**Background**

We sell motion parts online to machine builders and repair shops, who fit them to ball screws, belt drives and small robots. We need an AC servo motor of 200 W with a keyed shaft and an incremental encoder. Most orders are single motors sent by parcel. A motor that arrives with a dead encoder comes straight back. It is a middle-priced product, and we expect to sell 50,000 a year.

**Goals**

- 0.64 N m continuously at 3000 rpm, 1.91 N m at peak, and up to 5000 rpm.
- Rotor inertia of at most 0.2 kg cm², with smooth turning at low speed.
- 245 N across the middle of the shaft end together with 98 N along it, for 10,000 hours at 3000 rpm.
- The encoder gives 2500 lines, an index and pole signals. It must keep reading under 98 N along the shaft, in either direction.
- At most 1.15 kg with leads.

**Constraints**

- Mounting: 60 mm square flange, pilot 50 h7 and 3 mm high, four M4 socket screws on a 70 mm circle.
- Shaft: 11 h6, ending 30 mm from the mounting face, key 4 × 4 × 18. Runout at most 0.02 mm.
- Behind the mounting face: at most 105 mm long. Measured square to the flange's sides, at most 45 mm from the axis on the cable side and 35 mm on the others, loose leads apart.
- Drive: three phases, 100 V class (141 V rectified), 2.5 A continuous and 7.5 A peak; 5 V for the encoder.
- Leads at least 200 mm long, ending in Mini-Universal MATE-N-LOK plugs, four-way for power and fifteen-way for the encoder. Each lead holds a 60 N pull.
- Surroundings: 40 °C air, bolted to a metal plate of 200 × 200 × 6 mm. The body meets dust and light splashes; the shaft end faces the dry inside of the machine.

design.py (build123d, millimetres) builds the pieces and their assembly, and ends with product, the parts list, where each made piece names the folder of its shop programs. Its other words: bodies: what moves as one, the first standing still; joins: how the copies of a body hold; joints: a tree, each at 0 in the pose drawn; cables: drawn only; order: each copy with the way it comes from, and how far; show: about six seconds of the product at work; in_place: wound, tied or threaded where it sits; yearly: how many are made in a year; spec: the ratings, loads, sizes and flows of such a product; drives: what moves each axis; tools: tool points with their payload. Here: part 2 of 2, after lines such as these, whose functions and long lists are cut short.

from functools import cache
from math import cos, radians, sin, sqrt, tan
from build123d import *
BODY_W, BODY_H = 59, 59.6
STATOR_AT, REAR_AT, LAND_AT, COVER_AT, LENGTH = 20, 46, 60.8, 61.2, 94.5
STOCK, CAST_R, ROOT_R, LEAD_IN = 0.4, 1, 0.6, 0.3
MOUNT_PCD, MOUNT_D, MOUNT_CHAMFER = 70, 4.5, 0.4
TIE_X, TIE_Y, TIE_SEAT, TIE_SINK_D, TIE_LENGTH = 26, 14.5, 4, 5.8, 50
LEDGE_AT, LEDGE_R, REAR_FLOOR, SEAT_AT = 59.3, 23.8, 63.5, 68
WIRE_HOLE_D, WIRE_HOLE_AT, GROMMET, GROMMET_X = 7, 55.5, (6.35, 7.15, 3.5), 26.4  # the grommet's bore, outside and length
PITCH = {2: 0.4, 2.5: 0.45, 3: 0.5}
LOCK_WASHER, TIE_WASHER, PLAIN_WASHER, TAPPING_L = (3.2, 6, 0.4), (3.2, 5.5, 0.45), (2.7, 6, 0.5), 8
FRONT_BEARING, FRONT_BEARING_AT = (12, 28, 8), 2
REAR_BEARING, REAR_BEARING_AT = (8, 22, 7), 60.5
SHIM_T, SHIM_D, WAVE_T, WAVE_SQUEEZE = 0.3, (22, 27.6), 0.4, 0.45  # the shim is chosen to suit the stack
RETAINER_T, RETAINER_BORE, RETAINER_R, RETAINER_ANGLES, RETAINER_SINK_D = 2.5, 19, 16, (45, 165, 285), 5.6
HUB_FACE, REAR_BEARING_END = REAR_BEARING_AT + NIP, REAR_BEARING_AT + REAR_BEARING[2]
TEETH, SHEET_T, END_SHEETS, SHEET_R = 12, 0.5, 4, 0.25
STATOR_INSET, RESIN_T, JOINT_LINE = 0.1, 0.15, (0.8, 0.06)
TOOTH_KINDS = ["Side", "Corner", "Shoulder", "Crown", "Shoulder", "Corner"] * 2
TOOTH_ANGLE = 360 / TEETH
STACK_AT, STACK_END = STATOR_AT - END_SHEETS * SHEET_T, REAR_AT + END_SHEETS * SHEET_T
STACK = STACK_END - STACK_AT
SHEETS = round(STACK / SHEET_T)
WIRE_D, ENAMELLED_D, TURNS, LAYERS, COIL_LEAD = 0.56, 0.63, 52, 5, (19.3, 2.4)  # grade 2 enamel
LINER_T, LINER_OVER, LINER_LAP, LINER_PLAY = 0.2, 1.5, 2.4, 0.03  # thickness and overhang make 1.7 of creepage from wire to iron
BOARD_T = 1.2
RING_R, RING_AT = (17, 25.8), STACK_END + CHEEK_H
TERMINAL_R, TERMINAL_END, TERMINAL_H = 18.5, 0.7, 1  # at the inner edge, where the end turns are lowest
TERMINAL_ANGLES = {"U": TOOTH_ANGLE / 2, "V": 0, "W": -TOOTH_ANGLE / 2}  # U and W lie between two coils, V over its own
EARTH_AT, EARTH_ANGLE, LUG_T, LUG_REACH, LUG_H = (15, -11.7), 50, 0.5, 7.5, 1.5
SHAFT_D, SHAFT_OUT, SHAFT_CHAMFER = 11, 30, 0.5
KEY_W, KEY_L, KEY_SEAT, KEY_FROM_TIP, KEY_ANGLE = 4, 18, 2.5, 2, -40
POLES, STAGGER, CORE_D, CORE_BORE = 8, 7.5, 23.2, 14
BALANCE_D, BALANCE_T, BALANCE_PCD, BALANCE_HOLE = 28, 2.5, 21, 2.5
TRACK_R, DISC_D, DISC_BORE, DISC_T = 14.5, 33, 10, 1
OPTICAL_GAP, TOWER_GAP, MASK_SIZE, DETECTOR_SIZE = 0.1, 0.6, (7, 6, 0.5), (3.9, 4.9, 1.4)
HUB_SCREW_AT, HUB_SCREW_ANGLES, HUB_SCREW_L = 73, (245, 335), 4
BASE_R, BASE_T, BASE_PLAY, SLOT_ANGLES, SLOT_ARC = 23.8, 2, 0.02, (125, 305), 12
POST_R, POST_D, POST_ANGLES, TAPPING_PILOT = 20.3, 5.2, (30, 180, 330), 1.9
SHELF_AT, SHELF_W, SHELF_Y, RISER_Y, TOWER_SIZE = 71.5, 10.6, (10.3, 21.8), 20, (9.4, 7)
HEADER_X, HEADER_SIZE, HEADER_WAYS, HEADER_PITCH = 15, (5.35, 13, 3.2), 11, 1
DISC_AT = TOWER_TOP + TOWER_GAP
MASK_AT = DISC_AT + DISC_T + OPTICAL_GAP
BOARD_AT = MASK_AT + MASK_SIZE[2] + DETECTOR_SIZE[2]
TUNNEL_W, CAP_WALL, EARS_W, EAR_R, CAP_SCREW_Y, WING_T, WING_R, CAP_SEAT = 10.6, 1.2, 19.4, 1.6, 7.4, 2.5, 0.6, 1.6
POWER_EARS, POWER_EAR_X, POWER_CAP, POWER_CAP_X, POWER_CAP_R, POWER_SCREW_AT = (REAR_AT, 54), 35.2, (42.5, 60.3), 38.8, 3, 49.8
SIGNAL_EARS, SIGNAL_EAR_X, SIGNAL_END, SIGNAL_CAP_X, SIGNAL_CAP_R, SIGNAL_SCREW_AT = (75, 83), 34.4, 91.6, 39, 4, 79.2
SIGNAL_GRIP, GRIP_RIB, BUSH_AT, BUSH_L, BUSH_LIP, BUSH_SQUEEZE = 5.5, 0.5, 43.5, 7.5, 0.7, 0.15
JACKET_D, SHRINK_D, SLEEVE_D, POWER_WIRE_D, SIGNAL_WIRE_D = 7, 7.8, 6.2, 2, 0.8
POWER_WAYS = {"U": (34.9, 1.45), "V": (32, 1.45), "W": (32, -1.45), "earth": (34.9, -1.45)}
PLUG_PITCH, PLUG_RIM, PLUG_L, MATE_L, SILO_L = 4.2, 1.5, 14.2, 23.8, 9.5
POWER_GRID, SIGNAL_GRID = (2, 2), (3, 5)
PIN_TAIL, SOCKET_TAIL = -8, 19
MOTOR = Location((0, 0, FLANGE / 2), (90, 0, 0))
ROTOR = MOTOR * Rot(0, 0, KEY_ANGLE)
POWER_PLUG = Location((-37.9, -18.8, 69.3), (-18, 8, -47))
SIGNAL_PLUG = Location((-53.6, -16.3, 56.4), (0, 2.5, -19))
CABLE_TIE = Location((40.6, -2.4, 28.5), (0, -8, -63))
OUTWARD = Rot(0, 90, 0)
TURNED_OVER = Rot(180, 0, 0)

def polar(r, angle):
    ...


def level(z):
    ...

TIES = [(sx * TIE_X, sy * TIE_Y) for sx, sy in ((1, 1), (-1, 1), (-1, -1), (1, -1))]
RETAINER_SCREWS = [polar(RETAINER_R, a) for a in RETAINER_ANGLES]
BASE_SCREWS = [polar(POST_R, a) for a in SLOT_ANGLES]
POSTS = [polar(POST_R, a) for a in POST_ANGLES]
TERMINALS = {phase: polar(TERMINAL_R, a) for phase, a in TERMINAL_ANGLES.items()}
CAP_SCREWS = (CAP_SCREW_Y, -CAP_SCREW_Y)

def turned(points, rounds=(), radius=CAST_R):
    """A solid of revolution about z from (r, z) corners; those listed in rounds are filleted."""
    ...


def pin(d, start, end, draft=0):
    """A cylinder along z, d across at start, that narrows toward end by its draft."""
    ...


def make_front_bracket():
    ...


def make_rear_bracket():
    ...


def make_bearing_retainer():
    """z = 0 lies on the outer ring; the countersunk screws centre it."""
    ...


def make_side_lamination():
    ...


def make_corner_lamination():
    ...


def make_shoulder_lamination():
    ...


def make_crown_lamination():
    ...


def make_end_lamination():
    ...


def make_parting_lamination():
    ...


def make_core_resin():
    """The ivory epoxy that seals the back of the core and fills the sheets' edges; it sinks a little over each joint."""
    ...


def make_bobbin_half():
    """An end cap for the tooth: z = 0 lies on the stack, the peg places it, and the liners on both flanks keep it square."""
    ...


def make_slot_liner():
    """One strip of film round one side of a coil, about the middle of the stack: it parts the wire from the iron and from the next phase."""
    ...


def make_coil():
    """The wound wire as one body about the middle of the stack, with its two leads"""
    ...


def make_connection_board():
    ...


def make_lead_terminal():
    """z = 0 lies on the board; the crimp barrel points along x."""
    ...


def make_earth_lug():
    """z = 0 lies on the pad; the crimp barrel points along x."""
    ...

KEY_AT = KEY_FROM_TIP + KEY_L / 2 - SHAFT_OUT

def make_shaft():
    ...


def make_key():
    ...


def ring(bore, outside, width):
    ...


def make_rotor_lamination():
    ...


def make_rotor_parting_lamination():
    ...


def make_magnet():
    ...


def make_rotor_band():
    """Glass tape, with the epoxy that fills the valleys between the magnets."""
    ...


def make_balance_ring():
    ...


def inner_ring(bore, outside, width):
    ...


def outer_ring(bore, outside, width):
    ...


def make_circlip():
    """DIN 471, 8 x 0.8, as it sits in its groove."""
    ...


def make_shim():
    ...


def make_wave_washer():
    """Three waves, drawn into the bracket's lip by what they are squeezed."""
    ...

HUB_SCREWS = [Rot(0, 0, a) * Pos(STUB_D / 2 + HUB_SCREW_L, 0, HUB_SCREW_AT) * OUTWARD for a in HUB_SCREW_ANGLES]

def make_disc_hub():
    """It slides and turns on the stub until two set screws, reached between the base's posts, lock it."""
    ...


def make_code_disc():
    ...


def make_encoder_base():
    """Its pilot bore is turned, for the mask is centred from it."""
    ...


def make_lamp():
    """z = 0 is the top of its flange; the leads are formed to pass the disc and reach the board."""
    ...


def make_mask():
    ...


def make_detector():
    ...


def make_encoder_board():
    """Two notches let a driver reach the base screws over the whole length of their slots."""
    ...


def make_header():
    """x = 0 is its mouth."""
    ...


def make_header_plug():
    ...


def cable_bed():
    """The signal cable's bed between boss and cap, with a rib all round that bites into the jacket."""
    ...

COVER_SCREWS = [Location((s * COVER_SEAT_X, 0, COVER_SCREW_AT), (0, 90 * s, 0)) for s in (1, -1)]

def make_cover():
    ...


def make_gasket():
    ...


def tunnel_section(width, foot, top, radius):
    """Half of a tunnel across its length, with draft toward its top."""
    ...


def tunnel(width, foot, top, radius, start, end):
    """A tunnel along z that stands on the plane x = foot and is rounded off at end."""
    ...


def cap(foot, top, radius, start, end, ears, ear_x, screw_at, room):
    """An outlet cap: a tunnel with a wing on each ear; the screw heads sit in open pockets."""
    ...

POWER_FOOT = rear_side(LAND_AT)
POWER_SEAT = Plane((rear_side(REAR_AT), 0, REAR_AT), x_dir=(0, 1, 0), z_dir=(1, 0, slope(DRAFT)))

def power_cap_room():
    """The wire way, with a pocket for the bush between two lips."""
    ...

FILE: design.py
def make_power_cap():
    """Its foot slopes with the bracket's draft, and lies on it all round the wire hole."""
    with BuildPart() as part:
        add(cap(POWER_FOOT, POWER_CAP_X, POWER_CAP_R, *POWER_CAP, POWER_EARS, POWER_EAR_X, POWER_SCREW_AT, power_cap_room()))
        split(bisect_by=POWER_SEAT)
    return part.part


@cache
def signal_cap_room():
    """The upper half of the cable's bed, and the room in which its wires turn."""
    with BuildPart() as room:
        with Locations((SIGNAL_EAR_X, 0)):
            add(cable_bed())
        add(tunnel(TUNNEL_W - 3, SIGNAL_EAR_X, SIGNAL_CAP_X - 1, SIGNAL_CAP_R - 1, SIGNAL_EARS[0] + SIGNAL_GRIP, SIGNAL_END - 1.5))
    return room.part


def make_signal_cap():
    return cap(SIGNAL_EAR_X, SIGNAL_CAP_X, SIGNAL_CAP_R, SIGNAL_EARS[0] + 0.5, SIGNAL_END, SIGNAL_EARS, SIGNAL_EAR_X, SIGNAL_SCREW_AT, signal_cap_room())


def make_lead_bush():
    """The cap's screws squeeze it against the bracket's side, and its holes are tight on the four wires: it holds a pull of about 90 N."""
    with BuildPart() as bush:
        with BuildSketch():
            add(tunnel_section(TUNNEL_W - 2 * (CAP_WALL - BUSH_SQUEEZE), BODY_W / 2 - STATOR_INSET - BUSH_SQUEEZE, POWER_CAP_X - CAP_WALL + BUSH_SQUEEZE, POWER_CAP_R - CAP_WALL + BUSH_SQUEEZE))
            mirror(about=Plane.XZ)
            with Locations(*POWER_WAYS.values()):
                Circle(POWER_WIRE_D / 2 - BUSH_SQUEEZE, mode=Mode.SUBTRACT)
        extrude(amount=BUSH_L, dir=(0, 0, 1))
    return bush.part


# ---------------------------------------------------------------- plugs and tie

def ways(grid):
    """The contact places of a plug, row by row from the top left."""
    return [((i - (grid[0] - 1) / 2) * PLUG_PITCH, ((grid[1] - 1) / 2 - j) * PLUG_PITCH) for j in range(grid[1]) for i in range(grid[0])]


def shell_size(grid):
    return [n * PLUG_PITCH + PLUG_RIM for n in grid]


def plug_housing(grid):
    """z = 0 is the mating face; the silos point to +z, and the latch lies on the -x side."""
    w, h = shell_size(grid)
    with BuildPart() as plug:
        with BuildSketch():
            RectangleRounded(w, h, 0.6)
        extrude(amount=-PLUG_L)
        with BuildSketch(), Locations(*ways(grid)):
            RectangleRounded(3.5, 3.5, 0.5)
        extrude(amount=SILO_L)
        with BuildSketch(Plane.XZ):
            with Locations((-w / 2, 0)):
                Polygon((0, -0.5), (-1.6, -0.5), (-1.6, 4), (-0.5, 4), (-0.5, 4.6), (-1.8, 6), (-2.8, 6), (-3.4, -8), (-2.4, -8), (-2, -2), (0, -2), align=None)
        extrude(amount=2, both=True)
        with BuildSketch(level(-PLUG_L)), Locations(*ways(grid)):
            Rectangle(3.3, 3.3)
        extrude(amount=PLUG_L - 3, mode=Mode.SUBTRACT)
        with Locations(*ways(grid)):
            add(turned([(0, -3), (1, -3), (1, -1), (1.4, -1), (1.4, SILO_L), (0, SILO_L)]), mode=Mode.SUBTRACT)
    return plug.part


def mating_housing(grid):
    """The half that takes the silos, with the catch for the latch and two panel ears."""
    w, h = shell_size(grid)
    with BuildPart() as mate:
        with BuildSketch():
            RectangleRounded(w, h, 0.6)
        extrude(amount=MATE_L)
        with BuildSketch(Plane.XZ):
            with Locations((-w / 2, 0)):
                Polygon((0, 1.2), (0, 3.95), (-1.1, 3.95), (-1.1, 3.2), align=None)
        extrude(amount=1.5, both=True)
        with BuildSketch(Plane.YZ):
            with Locations((h / 2, 0)):
                Polygon((0, 7.5), (1.2, 8), (2.4, MATE_L - 1), (1.4, MATE_L - 1), (0.5, 11), (0, 11), align=None)
            mirror(about=Plane.YZ)
        extrude(amount=2.35, both=True)
        with Locations((0, 0, MATE_L - 4)), GridLocations(1, h - 2.4, 1, 2):
            Box(w + 1.6, 1.2, 8)
        with BuildSketch(), Locations(*ways(grid)):
            RectangleRounded(3.7, 3.7, 0.5)
        extrude(amount=SILO_L + 0.5, mode=Mode.SUBTRACT)
        with BuildSketch(level(MATE_L)), Locations(*ways(grid)):
            Rectangle(3.3, 3.3)
        extrude(amount=SILO_L + 4 - MATE_L, mode=Mode.SUBTRACT)
        with Locations(*ways(grid)):
            Hole(1)
    return mate.part


def make_pin_contact():
    """A collar behind the housing's neck, and a barb that springs out ahead of it."""
    return turned([(0, PIN_TAIL), (1.1, PIN_TAIL), (1.1, -4), (1.4, -4), (1.4, -3), (0.95, -3), (0.95, -0.98), (1.3, -0.98), (0.6, 1), (0.6, 7.4), (0.3, 8), (0, 8)])


def make_socket_contact():
    neck = SILO_L + 0.5
    return turned([(0, SOCKET_TAIL), (0, 8.5), (0.6, 8.5), (0.6, 2.5), (0.95, 2.5), (0.95, neck - 2), (1.3, neck - 0.02), (0.95, neck - 0.02), (0.95, SILO_L + 4),
                   (1.4, SILO_L + 4), (1.4, SILO_L + 5), (1.1, SILO_L + 5), (1.1, SOCKET_TAIL)])


def make_cable_tie():
    apart, head = (JACKET_D + SLEEVE_D) / 2, (-3, JACKET_D / 2 + 1.4)
    with BuildPart() as tie:
        with BuildSketch():
            SlotCenterToCenter(apart, JACKET_D + 1.6)
            SlotCenterToCenter(apart, JACKET_D + 0.2, mode=Mode.SUBTRACT)
        extrude(amount=1.25, both=True)
        with Locations(head):
            Box(4, 2.2, 4.2)
            Box(1.1, 2, 2.7, mode=Mode.SUBTRACT, align=(Align.CENTER, Align.MIN, Align.CENTER))
    return tie.part


# ---------------------------------------------------------------- screws

def shank(d, length):
    return turned([(0, 0), (d / 2, 0), (d / 2, 0.12 * d - length), (0.38 * d, -length), (0, -length)])


def make_tie_screw():
    """ISO 4762 M3."""
    with BuildPart() as screw:
        add(shank(3, TIE_LENGTH))
        add(pin(5.5, 0, 3))
        chamfer(screw.edges().sort_by(Axis.Z)[-1], LEAD_IN)
        add(hex_socket(2.5, 3, 1.6), mode=Mode.SUBTRACT)
    return screw.part


def pan_screw(d, length):
    """ISO 7045, or at 2.2 a pointed tapping screw."""
    head, height = {2: (4, 1.6), 2.2: (4.2, 1.8), 2.5: (5, 2.1), 3: (5.6, 2.4)}[d]
    with BuildPart() as screw:
        add(shank(d, length) if d in PITCH else turned([(0, 0), (d / 2, 0), (d / 2, 0.8 * d - length), (0.2, -length), (0, -length)]))
        add(turned([(0, 0), (head / 2, 0), (head / 2, height), (0, height)], (2,), 0.55 * height))
        with BuildSketch(level(height)):
            Rectangle(0.55 * head, 0.12 * head)
            Rectangle(0.12 * head, 0.55 * head)
        extrude(amount=-0.55 * height, mode=Mode.SUBTRACT)
    return screw.part


def make_lock_washer():
    """DIN 6798 A, pressed flat."""
    with BuildPart() as washer:
        add(ring(*LOCK_WASHER))
        with PolarLocations(LOCK_WASHER[1] / 2, 9):
            Box(1.4, 0.3, 1, mode=Mode.SUBTRACT)
    return washer.part


def hex_socket(key, top, depth):
    with BuildPart() as socket:
        with BuildSketch(level(top)):
            RegularPolygon(key / 2, 6, major_radius=False)
        extrude(amount=-depth)
    return socket.part


def make_cover_screw():
    """ISO 7380 M2.5 x 8."""
    with BuildPart() as screw:
        add(shank(2.5, 8))
        add(turned([(0, 0), (2.35, 0), (2.35, 1.4), (0, 1.4)], (2,), 1.2))
        add(hex_socket(1.5, 1.4, 1), mode=Mode.SUBTRACT)
    return screw.part


def make_retainer_screw():
    """ISO 10642 M2.5 x 8."""
    head = RETAINER_SINK_D / 2
    with BuildPart() as screw:
        add(shank(2.5, 8))
        add(turned([(0, 0), (head, 0), (1.25, 1.25 - head), (0, 1.25 - head)]))
        add(hex_socket(1.5, 0, 1.1), mode=Mode.SUBTRACT)
    return screw.part


def make_hub_screw():
    """ISO 4026 M2.5 x 4."""
    with BuildPart() as screw:
        add(shank(2.5, HUB_SCREW_L))
        add(hex_socket(1.3, 0, 1.5), mode=Mode.SUBTRACT)
    return screw.part


# ---------------------------------------------------------------- places

MAIN_LAYERS = range(END_SHEETS, SHEETS - END_SHEETS)
END_LAYERS = [n for n in range(SHEETS - 1) if n not in MAIN_LAYERS]
ROW_SHEETS = SHEETS // 2
SIGNAL_WAYS = [0, 2, 3, 5, 6, 8, 9, 11, 12, 13, 14]
CONTACTS = [POWER_PLUG * Pos(*p) for p in ways(POWER_GRID)] + [SIGNAL_PLUG * Pos(*ways(SIGNAL_GRID)[n]) for n in SIGNAL_WAYS]
EARTH_LUG = Pos(*EARTH_AT, HUB_FACE) * Rot(0, 0, EARTH_ANGLE) * TURNED_OVER


def at(x, y, z):
    return MOTOR * Pos(x, y, z)


def tooth(k, z):
    return at(0, 0, z) * Rot(0, 0, k * TOOTH_ANGLE)


def pack(k):
    return tooth(k, STACK_END) * TURNED_OVER if k % 6 > 3 else tooth(k, STACK_AT)


def sheet_places(layers, kind=None):
    return [pack(k) * Pos(0, 0, n * SHEET_T) for k in range(TEETH) if kind in (None, TOOTH_KINDS[k]) for n in layers]


def rotor_row(row):
    return ROTOR * Pos(0, 0, STACK_AT + row * STACK / 2) * Rot(0, 0, row * STAGGER)


def terminal(phase):
    """Each barrel points toward the wire hole."""
    return Pos(*TERMINALS[phase], RING_AT + BOARD_T) * Rot(0, 0, -TERMINAL_ANGLES[phase])


def copies(piece, places):
    return [place * piece for place in places]


if __name__ == "__main__":
    assembly = Compound(children=[
        MOTOR * make_rear_bracket(),  # Rear bracket-1
        MOTOR * make_front_bracket(),  # Front bracket-1
        *copies(ring(*TIE_WASHER), [at(*p, TIE_SEAT) * TURNED_OVER for p in TIES]),  # Tie washer
        *copies(make_tie_screw(), [at(*p, TIE_SEAT - TIE_WASHER[2]) * TURNED_OVER for p in TIES]),  # Tie screw
        *copies(make_side_lamination(), sheet_places(MAIN_LAYERS, "Side")),  # Side lamination
        *copies(make_corner_lamination(), sheet_places(MAIN_LAYERS, "Corner")),  # Corner lamination
        *copies(make_shoulder_lamination(), sheet_places(MAIN_LAYERS, "Shoulder")),  # Shoulder lamination
        *copies(make_crown_lamination(), sheet_places(MAIN_LAYERS, "Crown")),  # Crown lamination
        *copies(make_end_lamination(), sheet_places(END_LAYERS)),  # End lamination
        *copies(make_parting_lamination(), sheet_places([SHEETS - 1])),  # Parting lamination
        at(0, 0, STATOR_AT) * make_core_resin(),  # Core resin-1
        *copies(make_bobbin_half(), [p for k in range(TEETH) for p in (tooth(k, STACK_AT) * TURNED_OVER, tooth(k, STACK_END))]),  # Bobbin half
        *copies(make_slot_liner(), [tooth(k, STACK_AT + STACK / 2) * flank for k in range(TEETH) for flank in (Pos(), TURNED_OVER)]),  # Slot liner
        *copies(make_coil(), [tooth(k, STACK_AT + STACK / 2) for k in range(TEETH)]),  # Coil
        at(0, 0, RING_AT) * make_connection_board(),  # Connection board-1
        *copies(make_lead_terminal(), [MOTOR * terminal(phase) for phase in TERMINALS]),  # Lead terminal
        MOTOR * EARTH_LUG * make_earth_lug(),  # Earth lug-1
        MOTOR * EARTH_LUG * Pos(0, 0, LUG_T + LOCK_WASHER[2]) * pan_screw(3, 6),  # Earth screw-1
        MOTOR * EARTH_LUG * Pos(0, 0, LUG_T) * make_lock_washer(),  # Lock washer-1
        ROTOR * make_shaft(),  # Shaft-1
        ROTOR * Pos(SHAFT_D / 2 - KEY_SEAT, 0, KEY_AT) * make_key(),  # Key-1
        *copies(make_rotor_lamination(), [rotor_row(row) * Pos(0, 0, n * SHEET_T) for row in (0, 1) for n in range(ROW_SHEETS - 1)]),  # Rotor lamination
        *copies(make_rotor_parting_lamination(), [rotor_row(row) * Pos(0, 0, STACK / 2 - SHEET_T) for row in (0, 1)]),  # Rotor parting lamination
        *copies(make_magnet(), [rotor_row(row) * Rot(0, 0, 360 / POLES * n) for row in (0, 1) for n in range(POLES)]),  # Magnet
        ROTOR * Pos(0, 0, STACK_AT) * make_rotor_band(),  # Rotor band-1
        *copies(make_balance_ring(), [ROTOR * Pos(0, 0, z) * TURNED_OVER for z in (STACK_AT, STACK_END + BALANCE_T)]),  # Balance ring
        at(0, 0, FRONT_BEARING_AT) * inner_ring(*FRONT_BEARING),  # Front bearing inner ring-1
        at(0, 0, FRONT_BEARING_AT) * outer_ring(*FRONT_BEARING),  # Front bearing outer ring-1
        at(0, 0, FRONT_BEARING_AT - SHIM_T) * make_shim(),  # Shim-1
        at(0, 0, -WAVE_SQUEEZE) * make_wave_washer(),  # Wave washer-1
        at(0, 0, REAR_BEARING_AT) * inner_ring(*REAR_BEARING),  # Rear bearing inner ring-1
        at(0, 0, REAR_BEARING_AT) * outer_ring(*REAR_BEARING),  # Rear bearing outer ring-1
        ROTOR * Pos(0, 0, REAR_BEARING_END) * make_circlip(),  # Circlip-1
        at(0, 0, REAR_BEARING_AT) * TURNED_OVER * make_bearing_retainer(),  # Bearing retainer-1
        *copies(make_retainer_screw(), [at(*p, REAR_BEARING_AT - RETAINER_T) * TURNED_OVER for p in RETAINER_SCREWS]),  # Retainer screw
        at(0, 0, SEAT_AT) * make_encoder_base(),  # Encoder base-1
        *copies(ring(*PLAIN_WASHER), [at(*p, SEAT_AT + BASE_T) for p in BASE_SCREWS]),  # Base washer
        *copies(pan_screw(2.5, 6), [at(*p, SEAT_AT + BASE_T + PLAIN_WASHER[2]) for p in BASE_SCREWS]),  # Base screw
        at(0, TRACK_R, SHELF_AT) * make_lamp(),  # Lamp-1
        ROTOR * make_disc_hub(),  # Disc hub-1
        *copies(make_hub_screw(), [ROTOR * p for p in HUB_SCREWS]),  # Hub screw
        ROTOR * Pos(0, 0, DISC_AT) * make_code_disc(),  # Code disc-1
        at(0, TRACK_R, MASK_AT) * make_mask(),  # Mask-1
        at(0, TRACK_R, BOARD_AT - DETECTOR_SIZE[2]) * make_detector(),  # Detector-1
        at(0, 0, BOARD_AT) * make_encoder_board(),  # Encoder board-1
        *copies(pan_screw(2.2, TAPPING_L), [at(*p, BOARD_AT + BOARD_T) for p in POSTS]),  # Board screw
        at(HEADER_X, 0, BOARD_AT + BOARD_T) * make_header(),  # Header-1
        at(HEADER_X, 0, BOARD_AT + BOARD_T) * make_header_plug(),  # Header plug-1
        at(0, 0, LAND_AT) * make_gasket(),  # Gasket-1
        MOTOR * make_cover(),  # Cover-1
        *copies(ring(*PLAIN_WASHER), [MOTOR * p for p in COVER_SCREWS]),  # Cover washer
        *copies(make_cover_screw(), [MOTOR * p * Pos(0, 0, PLAIN_WASHER[2]) for p in COVER_SCREWS]),  # Cover screw
        at(GROMMET_X, 0, WIRE_HOLE_AT) * OUTWARD * ring(*GROMMET),  # Wire grommet-1
        at(0, 0, BUSH_AT) * make_lead_bush(),  # Lead bush-1
        MOTOR * make_power_cap(),  # Power cap-1
        *copies(pan_screw(2, 6), [at(POWER_EAR_X + CAP_SEAT, y, POWER_SCREW_AT) * OUTWARD for y in CAP_SCREWS]),  # Power cap screw
        MOTOR * make_signal_cap(),  # Signal cap-1
        *copies(pan_screw(2.2, TAPPING_L), [at(SIGNAL_EAR_X + CAP_SEAT, y, SIGNAL_SCREW_AT) * OUTWARD for y in CAP_SCREWS]),  # Signal cap screw
        MOTOR * POWER_PLUG * plug_housing(POWER_GRID),  # Power plug-1
        MOTOR * POWER_PLUG * mating_housing(POWER_GRID),  # Power mating half-1
        MOTOR * SIGNAL_PLUG * plug_housing(SIGNAL_GRID),  # Signal plug-1
        MOTOR * SIGNAL_PLUG * mating_housing(SIGNAL_GRID),  # Signal mating half-1
        *copies(make_pin_contact(), [MOTOR * p for p in CONTACTS]),  # Pin contact
        *copies(make_socket_contact(), [MOTOR * p for p in CONTACTS]),  # Socket contact
        MOTOR * CABLE_TIE * make_cable_tie(),  # Cable tie-1
    ])


# ---------------------------------------------------------------- leads

def world(point):
    return list((MOTOR * Pos(point)).position)


def heading(way):
    return list((MOTOR * Pos(Vector(way).normalized())).position - MOTOR.position)


def cable(d, finish, stops):
    """stops: (point, direction) in the motor frame."""
    return {"d": d, "finish": finish, "through": [["frame", world(p), heading(way)] for p, way in stops]}


def course(points, first, last):
    """A smooth run through points, which starts along first and ends along last."""
    points = [Vector(p) for p in points]
    middle = [(b - a).normalized() + (c - b).normalized() for a, b, c in zip(points, points[1:], points[2:])]
    return [(p, Vector(way).normalized()) for p, way in zip(points, [first, *middle, last])]


def strand(stops, across, up):
    """The same run, moved sideways and upward: one wire in a jacket."""
    return [(p + way.cross(Vector(0, 1, 0)).normalized() * across + Vector(0, up, 0), way) for p, way in stops]


def along(place, point, way):
    """A stop given in the frame of a piece."""
    return (place * Pos(point)).position, (place * Pos(way)).position - place.position


def into_plug(n):
    return [along(CONTACTS[n], (0, 0, z), (0, 0, 1)) for z in (-PLUG_L - 0.5, PIN_TAIL)]


# Both leads run forward, round the flange under the shaft, and back along the far side
POWER_RUN = course([(38.4, 0.8, 31.5), (42, 0.3, 18), (45, -1.2, 3), (39.3, -4.8, -12), (24.5, -10.5, -21), (7, -15.5, -25), (-14, -20, -26), (-34, -23.5, -26.5),
                    (-51, -25.5, -21), (-53, -26, -6), (-43.5, -25.5, 8)], (0.25, -0.05, -1), (0.55, 0, 1))
SIGNAL_RUN = course([(SIGNAL_EAR_X, 0, SIGNAL_EARS[0] + SIGNAL_GRIP), (SIGNAL_EAR_X, 0, SIGNAL_EARS[0]), (39.6, -1, 64.5), (44.2, -3.2, 48), (42.2, -5.4, 28.5), (41.8, -11, 11), (35.5, -17.5, -6.5),
                     (21, -22, -15.5), (0, -23.5, -18), (-22, -21, -18.5), (-39, -15, -14), (-45.3, -12.5, 0), (-45.5, -14.5, 17)], (0, 0, -1), (-0.05, -0.1, 1))
SIGNAL_RUN[1] = (SIGNAL_RUN[1][0], SIGNAL_RUN[0][1])
POWER_COLOURS = {"U": "#c8202c", "V": "#e8e4d0", "W": "#1c1c1c", "earth": "#1d7a4f"}
POWER_PINS = {"U": 1, "V": 3, "W": 0, "earth": 2}
SIGNAL_COLOURS = ["#c8202c", "#1c1c1c", "#6b3f2a", "#1d8a4f", "#e89aa8", "#d8c030", "#e07a20", "#2a6fd0", "#e8e4d0", "#7a2a7a", "#2a3470"]
# Where each power wire passes the bracket's wall: y, and z from the hole's centre
THROUGH_HOLE = {"U": (2.1, 0.2), "V": (0, 0.2), "W": (-2.1, 0.2), "earth": (-0.6, 2.1)}


def power_wire(name):
    (x, y), (aside, behind) = POWER_WAYS[name], THROUGH_HOLE[name]
    start = along(EARTH_LUG, (LUG_REACH, 0, LUG_H), (1, 0, 0)) if name == "earth" else along(terminal(name), (TERMINAL_END, 0, TERMINAL_H), (1, 0, 0))
    outlet = [*[((GROMMET_X + depth, aside, WIRE_HOLE_AT + behind), (1, 0, 0)) for depth in (0, GROMMET[2] - 1)], *[((x, y, z), (0, 0, -1)) for z in (BUSH_AT + BUSH_L, POWER_CAP[0])]]
    across, up = (1.1 if x > POWER_WAYS["V"][0] else -1.1), (1.1 if y > 0 else -1.1)
    return cable(POWER_WIRE_D, POWER_COLOURS[name] + " plastic", [start, *outlet, *strand(POWER_RUN, across, up), *into_plug(POWER_PINS[name])])


def signal_wire(n):
    y = ((HEADER_WAYS - 1) / 2 - n) * HEADER_PITCH
    across, up, z = (-0.6 if n % 2 else 0.6), 0.45 * y, BOARD_AT + BOARD_T + HEADER_SIZE[2] / 2
    start = [((HEADER_X + 2, y, z), (1, 0, 0)), ((24, up, z + 2 + across), (1, 0, 0.2)), ((30, up, z + 2.6 + across), (1, 0, 0))]
    return cable(SIGNAL_WIRE_D, SIGNAL_COLOURS[n] + " plastic", [*start, *strand(SIGNAL_RUN, across, up), *into_plug(len(POWER_WAYS) + n)])


def drive_wire(n, d, colour):
    """The drive's own cable is drawn only as a stub behind its socket"""
    return cable(d, colour + " plastic", [along(CONTACTS[n], (0, 0, z), (0, 0, 1)) for z in (SOCKET_TAIL, MATE_L + 4)])


# ---------------------------------------------------------------- product

def names(piece, count):
    return [f"{piece}-{n + 1}" for n in range(count)]


def share(piece, count, n):
    """The nth lot of that many copies."""
    return names(piece, (n + 1) * count)[-count:]


def segment_sheets(k):
    """The sheets of tooth k, up to its parting sheet."""
    kind, ends = TOOTH_KINDS[k], share("End lamination", len(END_LAYERS), k)
    main = share(f"{kind} lamination", len(MAIN_LAYERS), TOOTH_KINDS[:k].count(kind))
    return [*ends[:END_SHEETS], *main, *ends[END_SHEETS:], f"Parting lamination-{k + 1}"]


def front_to_rear(k):
    return segment_sheets(k)[::-1 if k % 6 > 3 else 1]


def put(pieces, way=None, travel=None):
    step = {"put": [pieces] if isinstance(pieces, str) else pieces}
    return step | {"from": heading(way), "travel": travel} if way else step


def made(name, material, finish, **more):
    return {name: {"folder": name.lower().replace(" ", "_"), "material": material, "finish": finish, **more}}


def bought(name, what, material=None, finish=None, **more):
    return {name: {"bought": what, **({"material": material} if material else {}), **({"finish": finish} if finish else {}), **more}}


FRONT, REAR, OUT, IN, UP = (0, 0, -1), (0, 0, 1), (1, 0, 0), (-1, 0, 0), (0, 1, 0)
IVORY, NYLON, GREY, CORE_STEEL = "#d9dbc4 paint", "#d3d19c plastic", "#6c727c plastic", "electrical steel M400-50A"
ROTOR_PACKS = [[*share("Rotor lamination", ROW_SHEETS - 1, row), f"Rotor parting lamination-{row + 1}"] for row in (0, 1)]
ROTOR_SHEETS, MAGNETS = ROTOR_PACKS[0] + ROTOR_PACKS[1], names("Magnet", 2 * POLES)
PACKS = {f"tooth pack {k + 1}": front_to_rear(k) for k in range(TEETH)} | {f"rotor pack {row + 1}": ROTOR_PACKS[row] for row in (0, 1)}
HUB_SCREW_WAYS = [Vector(polar(1, KEY_ANGLE + a)) for a in HUB_SCREW_ANGLES]
PINS, SOCKETS = names("Pin contact", len(CONTACTS)), names("Socket contact", len(CONTACTS))
LEADS = {"Power": (POWER_PLUG, slice(len(POWER_WAYS))), "Signal": (SIGNAL_PLUG, slice(len(POWER_WAYS), None))}


def pack_steps(sheets):
    return [put(sheets[0]), *[put(sheet, REAR, 2) for sheet in sheets[1:]]]


def segment_steps(k):
    caps, liners = share("Bobbin half", 2, k), share("Slot liner", 2, k)
    return [put(f"@tooth pack {k + 1}"), put(caps[0], FRONT, 4), put(caps[1], REAR, 4),
            *[put(liner, Vector(polar(1, k * TOOTH_ANGLE + flank)), 8) for liner, flank in zip(liners, (90, -90))], {"put": [f"Coil-{k + 1}"], "in_place": "wound"}]


def plug_steps(lead):
    place, span = LEADS[lead]
    way = along(place, (0, 0, 0), (0, 0, 1))[1]
    return [{"group": f"{lead} mate", "steps": [put(f"{lead} mating half-1"), put(SOCKETS[span], way, 24)]},
            {"group": f"{lead} plug", "steps": [put(f"{lead} plug-1"), put(PINS[span], -way, 24), put(f"@{lead} mate", way, 12)]},
            put(f"@{lead} plug", IN, 30)]


product = {
    "name": "AC servo motor, 200 W, 60 mm flange, with incremental encoder",
    "yearly": 50000,
    "pieces": {
        **made("Front bracket", "aluminium A380", IVORY),
        **made("Rear bracket", "aluminium A380", IVORY),
        **made("Side lamination", CORE_STEEL, "steel"),
        **made("Corner lamination", CORE_STEEL, "steel"),
        **made("Shoulder lamination", CORE_STEEL, "steel"),
        **made("Crown lamination", CORE_STEEL, "steel"),
        **made("End lamination", CORE_STEEL, "steel"),
        **made("Parting lamination", CORE_STEEL, "steel"),
        **made("Bobbin half", "PBT-GF30 V0", "#ece8dc plastic"),
        **made("Connection board", "FR4", "green plastic"),
        **made("Shaft", "steel C45", "steel"),
        **made("Rotor lamination", CORE_STEEL, "steel"),
        **made("Rotor parting lamination", CORE_STEEL, "steel"),
        **made("Balance ring", "brass C360", "brass"),
        **made("Bearing retainer", "steel C45", "zinc steel"),
        **made("Encoder base", "PPS-GF40", "#d8c8a4 plastic"),
        **made("Disc hub", "aluminium 6061-T6", "aluminium"),
        **made("Encoder board", "FR4", "green plastic"),
        **made("Gasket", "foam", "#5a5236 rubber"),  # closed-cell EPDM sponge
        **made("Cover", "PBT-GF30 V0", "#e2e5d8 plastic"),  # a gloss grade; it bears the bracket's heat, oil and thread locker
        **made("Lead bush", "rubber NBR", "black rubber"),
        **made("Power cap", "PBT-GF30 V0", GREY),
        **made("Signal cap", "PBT-GF30 V0", GREY),
        **bought("Coil", f"enamelled copper wire {WIRE_D}, grade 2, class F, {TURNS} turns", "copper", "copper", grams=9.5),
        # Like the wire, the liner comes off a reel: the winding machine cuts and creases it
        **bought("Slot liner", f"slot insulation tape {STACK + 2 * LINER_OVER:g} x {LINER_T}, polyester and aramid laminate, class F", "PET", "#f0ead0 plastic", flexible=True),
        **bought("Core resin", "two-part epoxy coating resin, ivory, class F", "epoxy", IVORY, grams=1.2),
        **bought("Magnet", f"sintered NdFeB arc magnet N42SH, {STACK / 2:g} long, nickel plated", "steel", "nickel", grams=2.2),
        **bought("Rotor band", "glass banding tape with epoxy", "glass fibre", "#b89a4a plastic", grams=4),
        **bought("Key", "parallel key DIN 6885 A 4x4x18", "steel C45", "steel"),
        **bought("Front bearing inner ring", "BEARING 6001"),
        **bought("Front bearing outer ring", "BEARING 6001"),
        **bought("Rear bearing inner ring", "BEARING 608"),
        **bought("Rear bearing outer ring", "BEARING 608"),
        **bought("Shim", "shim washer 22 x 27.6 x 0.3", "spring steel", "steel"),
        **bought("Circlip", "circlip DIN 471 8 x 0.8", "spring steel", "blackened steel", flexible=True),
        **bought("Wave washer", "bearing preload wave washer for a 28 bore, 0.4 thick, 88 N/mm, 40 N fitted", "spring steel", "blackened steel", flexible=True),
        **bought("Lead terminal", "board-in crimp terminal AWG 20, 10 A", "brass C260", "tin"),
        **bought("Wire grommet", "silicone insulating sleeve 6.35 x 0.4, class H, cut to 3.5", "silicone", "#e8e4d0 rubber"),
        **bought("Earth lug", "ring terminal 1.25-3", "copper", "tin"),
        **bought("Lamp", "infrared LED 850 nm 20 mA, TO-18 with collimating lens, to 125 C", "steel", "nickel", grams=0.3),

        **bought("Code disc", "glass code disc 33 x 10 x 1, 2500 lines, index and 8-pole tracks", "glass", "clear"),
        **bought("Mask", "glass encoder reticle 7 x 6 x 0.5", "glass", "clear"),
        **bought("Detector", "six-channel encoder photo IC 5 V, SO-8, to 125 C", "epoxy", "black plastic", grams=0.1),
        **bought("Header", "Molex Pico-Clasp header 202396-1107, 1 A, to 105 C", "PA6", "#ece8dc plastic"),
        **bought("Header plug", "Molex Pico-Clasp plug 501330-1100 with contacts, 1 A, to 105 C", "PA6", "#ece8dc plastic"),
        **bought("Power plug", "Mini-Universal MATE-N-LOK plug housing 172167-1, 4 ways, 600 V 9 A", "PA6", NYLON),
        **bought("Power mating half", "Mini-Universal MATE-N-LOK socket housing 172159-1, 4 ways, 600 V 9 A", "PA6", NYLON),
        **bought("Signal plug", "Mini-Universal MATE-N-LOK plug housing 172171-1, 15 ways", "PA6", NYLON),
        **bought("Signal mating half", "Mini-Universal MATE-N-LOK socket housing 172163-1, 15 ways", "PA6", NYLON),
        **bought("Pin contact", "Mini-Universal MATE-N-LOK crimp pin, 9 A", "brass C260", "tin", grams=0.2),
        **bought("Socket contact", "Mini-Universal MATE-N-LOK crimp socket, 9 A", "brass C260", "tin", grams=0.2),
        **bought("Cable tie", "cable tie 2.5 x 100, cut off", "PA6", "black plastic"),
        **bought("Tie screw", f"ISO4762 M3x{TIE_LENGTH}"),
        **bought("Tie washer", "serrated safety washer S 3, 3.2 x 5.5 x 0.45, captive", "spring steel", "zinc steel"),
        **bought("Retainer screw", "ISO10642 M2.5x8"),
        **bought("Hub screw", f"ISO4026 M2.5x{HUB_SCREW_L}"),
        **bought("Earth screw", "ISO7045 M3x6"),
        **bought("Lock washer", "toothed lock washer DIN 6798 A 3.2", "spring steel", "zinc steel"),
        **bought("Base washer", "ISO7089 M2.5"),
        **bought("Base screw", "ISO7045 M2.5x6"),
        **bought("Board screw", f"TAPPING 2.2x{TAPPING_L}"),
        **bought("Cover washer", "ISO7089 M2.5"),
        **bought("Cover screw", "ISO7380 M2.5x8", finish="zinc steel"),
        **bought("Power cap screw", "ISO7045 M2x6", finish="blackened steel"),
        **bought("Signal cap screw", f"TAPPING 2.2x{TAPPING_L}", finish="blackened steel"),
    },
    "bodies": {
        "frame": ["Rear bracket-1"],
        "rotor": ["Shaft-1", "Key-1", *ROTOR_SHEETS, *MAGNETS, "Rotor band-1", *names("Balance ring", 2), "Front bearing inner ring-1", "Rear bearing inner ring-1",
                  "Circlip-1", "Disc hub-1", *names("Hub screw", 2), "Code disc-1"],
    },
    "joins": [
        # The die presses each sheet's pegs into the next
        *[[b, a, "press"] for sheets in PACKS.values() for a, b in zip(sheets, sheets[1:])],
        *[[front_to_rear(k)[n], front_to_rear((k + 1) % TEETH)[n], "weld"] for k in range(TEETH) for n in (MAIN_LAYERS[0], MAIN_LAYERS[-1])],
        *[["Core resin-1", front_to_rear(k)[SHEETS // 2], "glue"] for k in range(TEETH)],
        # The impregnating varnish, which is not drawn, bonds bobbins, liners and wire
        *[[bobbin, front_to_rear(k)[-end], "glue"] for k in range(TEETH) for end, bobbin in enumerate(share("Bobbin half", 2, k))],
        *[[liner, front_to_rear(k)[SHEETS // 2], "glue"] for k in range(TEETH) for liner in share("Slot liner", 2, k)],
        *[[f"Coil-{k + 1}", bobbin, "tie"] for k in range(TEETH) for bobbin in share("Bobbin half", 2, k)],
        # Epoxy holds the connection board on its twelve cheeks, so the solder carries no load
        *[["Connection board-1", share("Bobbin half", 2, k)[1], "glue"] for k in range(TEETH)],
        *[[piece, "Connection board-1", "solder"] for piece in names("Coil", TEETH) + names("Lead terminal", 3)],
        *[[piece, "Shaft-1", "press"] for piece in [*ROTOR_SHEETS, *names("Balance ring", 2), "Key-1", "Front bearing inner ring-1", "Rear bearing inner ring-1"]],
        *[[magnet, ROTOR_SHEETS[SHEETS // 4 + n // POLES * SHEETS // 2], "glue"] for n, magnet in enumerate(MAGNETS)],
        *[["Rotor band-1", magnet, "glue"] for magnet in MAGNETS],
        ["Circlip-1", "Shaft-1", "snap"],
        ["Wire grommet-1", "Rear bracket-1", "press"],
        # The machine screws have thread locker, and a film of silicone seals the foot of each cap
        ["Code disc-1", "Disc hub-1", "glue"],
        ["Lamp-1", "Encoder base-1", "glue"],
        ["Mask-1", "Detector-1", "glue"],  # clear optical epoxy
        *[[piece, "Encoder board-1", "solder"] for piece in ("Lamp-1", "Detector-1", "Header-1")],
        ["Header plug-1", "Header-1", "press"],  # its latch is not drawn
        *[[contact, f"{lead} plug-1", "snap"] for lead, (_, span) in LEADS.items() for contact in PINS[span]],
        *[[contact, f"{lead} mating half-1", "snap"] for lead, (_, span) in LEADS.items() for contact in SOCKETS[span]],
        *[[f"{lead} mating half-1", f"{lead} plug-1", "snap"] for lead in LEADS],
    ],
    "joints": [{"name": "output", "type": "hinge", "on": "frame", "moves": "rotor", "at": world((0, 0, 0)), "axis": heading(FRONT)}],
    # A phase has 1.2 ohm cold; at the rated torque the copper loses 28 W, and on a plate of 200 x 200 x 6 it stays under 120 C in air of 40 C
    "drives": [{"joint": "output", "by": ["Coil-1", "Magnet-1"], "rated": 0.64, "peak": 1.91, "speed": 30000, "brake": False}],
    "tools": [{"on": "Shaft-1", "at": world((0, 0, -SHAFT_OUT / 2)), "payload_kg": 25}],
    # Motor rail: the drive's inverter, three phases, 100 V class, 2.5 A rated and 7.5 A peak. Power plug, AWG 20 wires U, V and W, lead terminals,
    #   connection board, four coils in series to a phase, star point. Earth: the green wire, to a lug with its own screw in the rear bracket;
    #   from there through bare, clamped faces to the welded core and the front bracket, and through the tie screws with their serrated washers.
    # Encoder rail: the drive's 5 V, 0.15 A. Signal plug, eleven wires (A, B, Z and pole signal pairs, 5 V, 0 V, shield), header, encoder board,
    #   which feeds the lamp through a resistor and reads the detector.
    # There is no brake or fan. Fuses, overload protection and the stop circuit belong to the drive.
    "cables": [
        *[power_wire(name) for name in POWER_WAYS],
        cable(SLEEVE_D, "#1e1f20 rubber", POWER_RUN),
        *[signal_wire(n) for n in range(HEADER_WAYS)],
        cable(JACKET_D, "#1e1f20 rubber", SIGNAL_RUN),
        cable(SHRINK_D, "#2a2b2c rubber", SIGNAL_RUN[-2:]),  # heat-shrink sleeve over the jacket's end
        *[drive_wire(POWER_PINS[name], POWER_WIRE_D + 0.6, colour) for name, colour in POWER_COLOURS.items()],
        *[drive_wire(len(POWER_WAYS) + n, SIGNAL_WIRE_D + 0.6, colour) for n, colour in enumerate(SIGNAL_COLOURS)],
    ],
    "order": [
        # The progressive dies do these steps: each counts its sheets by height, interlocks them and delivers finished packs
        *[{"group": name, "steps": pack_steps(sheets)} for name, sheets in PACKS.items()],
        # The liners' flaps stand open for the winding and are then folded over it
        *[{"group": f"segment {k + 1}", "steps": segment_steps(k)} for k in range(TEETH)],
        # The ring is closed round a mandrel in its bore and welded; on that mandrel, both registers and their shoulders are ground true and bare
        {"group": "core", "steps": [put("@segment 1"), *[put(f"@segment {k + 1}", REAR, 46) for k in range(1, TEETH)]]},
        # The terminals are soldered, clipped and inspected while the board's underside is free
        {"group": "wired board", "steps": [put("Connection board-1"), put(names("Lead terminal", 3), REAR, 4)]},
        {"group": "stator", "steps": [put("@core"), put("@wired board", REAR, 5), {"put": ["Core resin-1"], "in_place": "poured"}]},
        # The press holds each pack by its ribs, which sets the stagger; the magnets are glued unmagnetised, and magnetised after banding and balancing
        {"group": "rotor", "steps": [put("Shaft-1"), put("Balance ring-1", REAR, 64), put("@rotor pack 1", REAR, 62), put("@rotor pack 2", REAR, 47), put("Balance ring-2", REAR, 32),
                                     *[put(magnet, Vector(polar(1, KEY_ANGLE + 360 / POLES * n + n // POLES * STAGGER)), 5) for n, magnet in enumerate(MAGNETS)],
                                     {"put": ["Rotor band-1"], "in_place": "wound"}, put(["Front bearing inner ring-1", "Front bearing outer ring-1"], FRONT, 42)]},
        # Under a microscope the disc's pattern is centred within 0.005 on the hub, which is locked on a mandrel by its own screws; the pattern faces the mask
        {"group": "disc", "steps": [put("Disc hub-1"), *[put(f"Hub screw-{n + 1}", way, 6) for n, way in enumerate(HUB_SCREW_WAYS)], put("Code disc-1", REAR, 3)]},
        {"group": "loaded board", "steps": [put("Encoder board-1"), put("Header-1", REAR, 3), put("Detector-1", FRONT, 3)]},
        # A jig holds the mask level with the base's underside while its glue sets, and a microscope centres it from the base's bore, through the empty tower
        # The read head is soldered and washed without the disc, which slides in, and out again for service, between the two posts that face the lamp
        {"group": "encoder", "steps": [put("Encoder base-1"), put("@loaded board", REAR, 6), put(names("Board screw", 3), REAR, 10), put("Mask-1", UP, 14), put("Lamp-1", FRONT, 16),
                                       put("@disc", Vector(polar(1, (POST_ANGLES[1] + POST_ANGLES[2]) / 2)), 42)]},
        # The rear bearing is clamped in the open bracket; then the shaft is pressed into it, against an anvil on the inner ring
        put("Rear bracket-1"), put(["Rear bearing inner ring-1", "Rear bearing outer ring-1"], FRONT, 24), put("Bearing retainer-1", FRONT, 16), put(names("Retainer screw", 3), FRONT, 22),
        put("Earth lug-1", FRONT, 16), put("Lock washer-1", FRONT, 16), put("Earth screw-1", FRONT, 22), put("@rotor", FRONT, 34), put("Circlip-1", REAR, 12),
        # With the shaft between centres, the stator comes down the same fixture's guide posts, and its wires are drawn through the grommet
        put("Wire grommet-1", OUT, 12), put("@stator", FRONT, 90), put("Shim-1", FRONT, 35), put("Wave washer-1", FRONT, 35), put("Front bracket-1", FRONT, 52),
        put(names("Tie washer", 4), FRONT, 8), put(names("Tie screw", 4), FRONT, 58),
        put("Lead bush-1", OUT, 10), put("Power cap-1", OUT, 12), put(names("Power cap screw", 2), OUT, 10),
        put("@encoder", REAR, 12), put(names("Base washer", 2), REAR, 14), put(names("Base screw", 2), REAR, 20), put("Header plug-1", OUT, 14),
        # With the encoder live and the rotor held by direct current, the hub is slid back until the disc meets a feeler film on the mask, turned to the pole signal's edge and locked;
        # the film is drawn out, the base is trimmed in its slots against the back EMF, and its screws are tightened through the board's notches.
        # Gasket and cover slide along the signal cable, whose plug is loaded last
        put("Gasket-1", REAR, 26), put("Cover-1", REAR, 30),
        *[put(f"{piece}-{n + 1}", way, 10) for n, way in enumerate((OUT, IN)) for piece in ("Cover washer", "Cover screw")],
        put("Signal cap-1", OUT, 6), put(names("Signal cap screw", 2), OUT, 10), put("Key-1", Vector(polar(1, KEY_ANGLE)), 5),
        *plug_steps("Power"), *plug_steps("Signal"), {"put": ["Cable tie-1"], "in_place": "tied"},
    ],
    "show": [{"move": {"output": 90}, "seconds": 0.8}, {"move": {"output": 180}, "seconds": 0.8}, {"move": {"output": -180}, "seconds": 1.4},
             {"move": {"output": 1080}, "seconds": 3, "steady": True}],
    "spec": {"grams": 1000, "volts": 100, "watts": 200,
             "mates": [["Front bracket-1", f"PCD {MOUNT_PCD}"]],
             "loads": [{"joint": "output", "newton_metres": 1.91},
                       {"on": "Shaft-1", "newtons": 245, "way": [0, 0, -1], "at": world((0, 0, -SHAFT_OUT / 2))},
                       {"on": "Shaft-1", "newtons": 98, "way": heading(REAR), "at": world((0, 0, -SHAFT_OUT))}]},
}
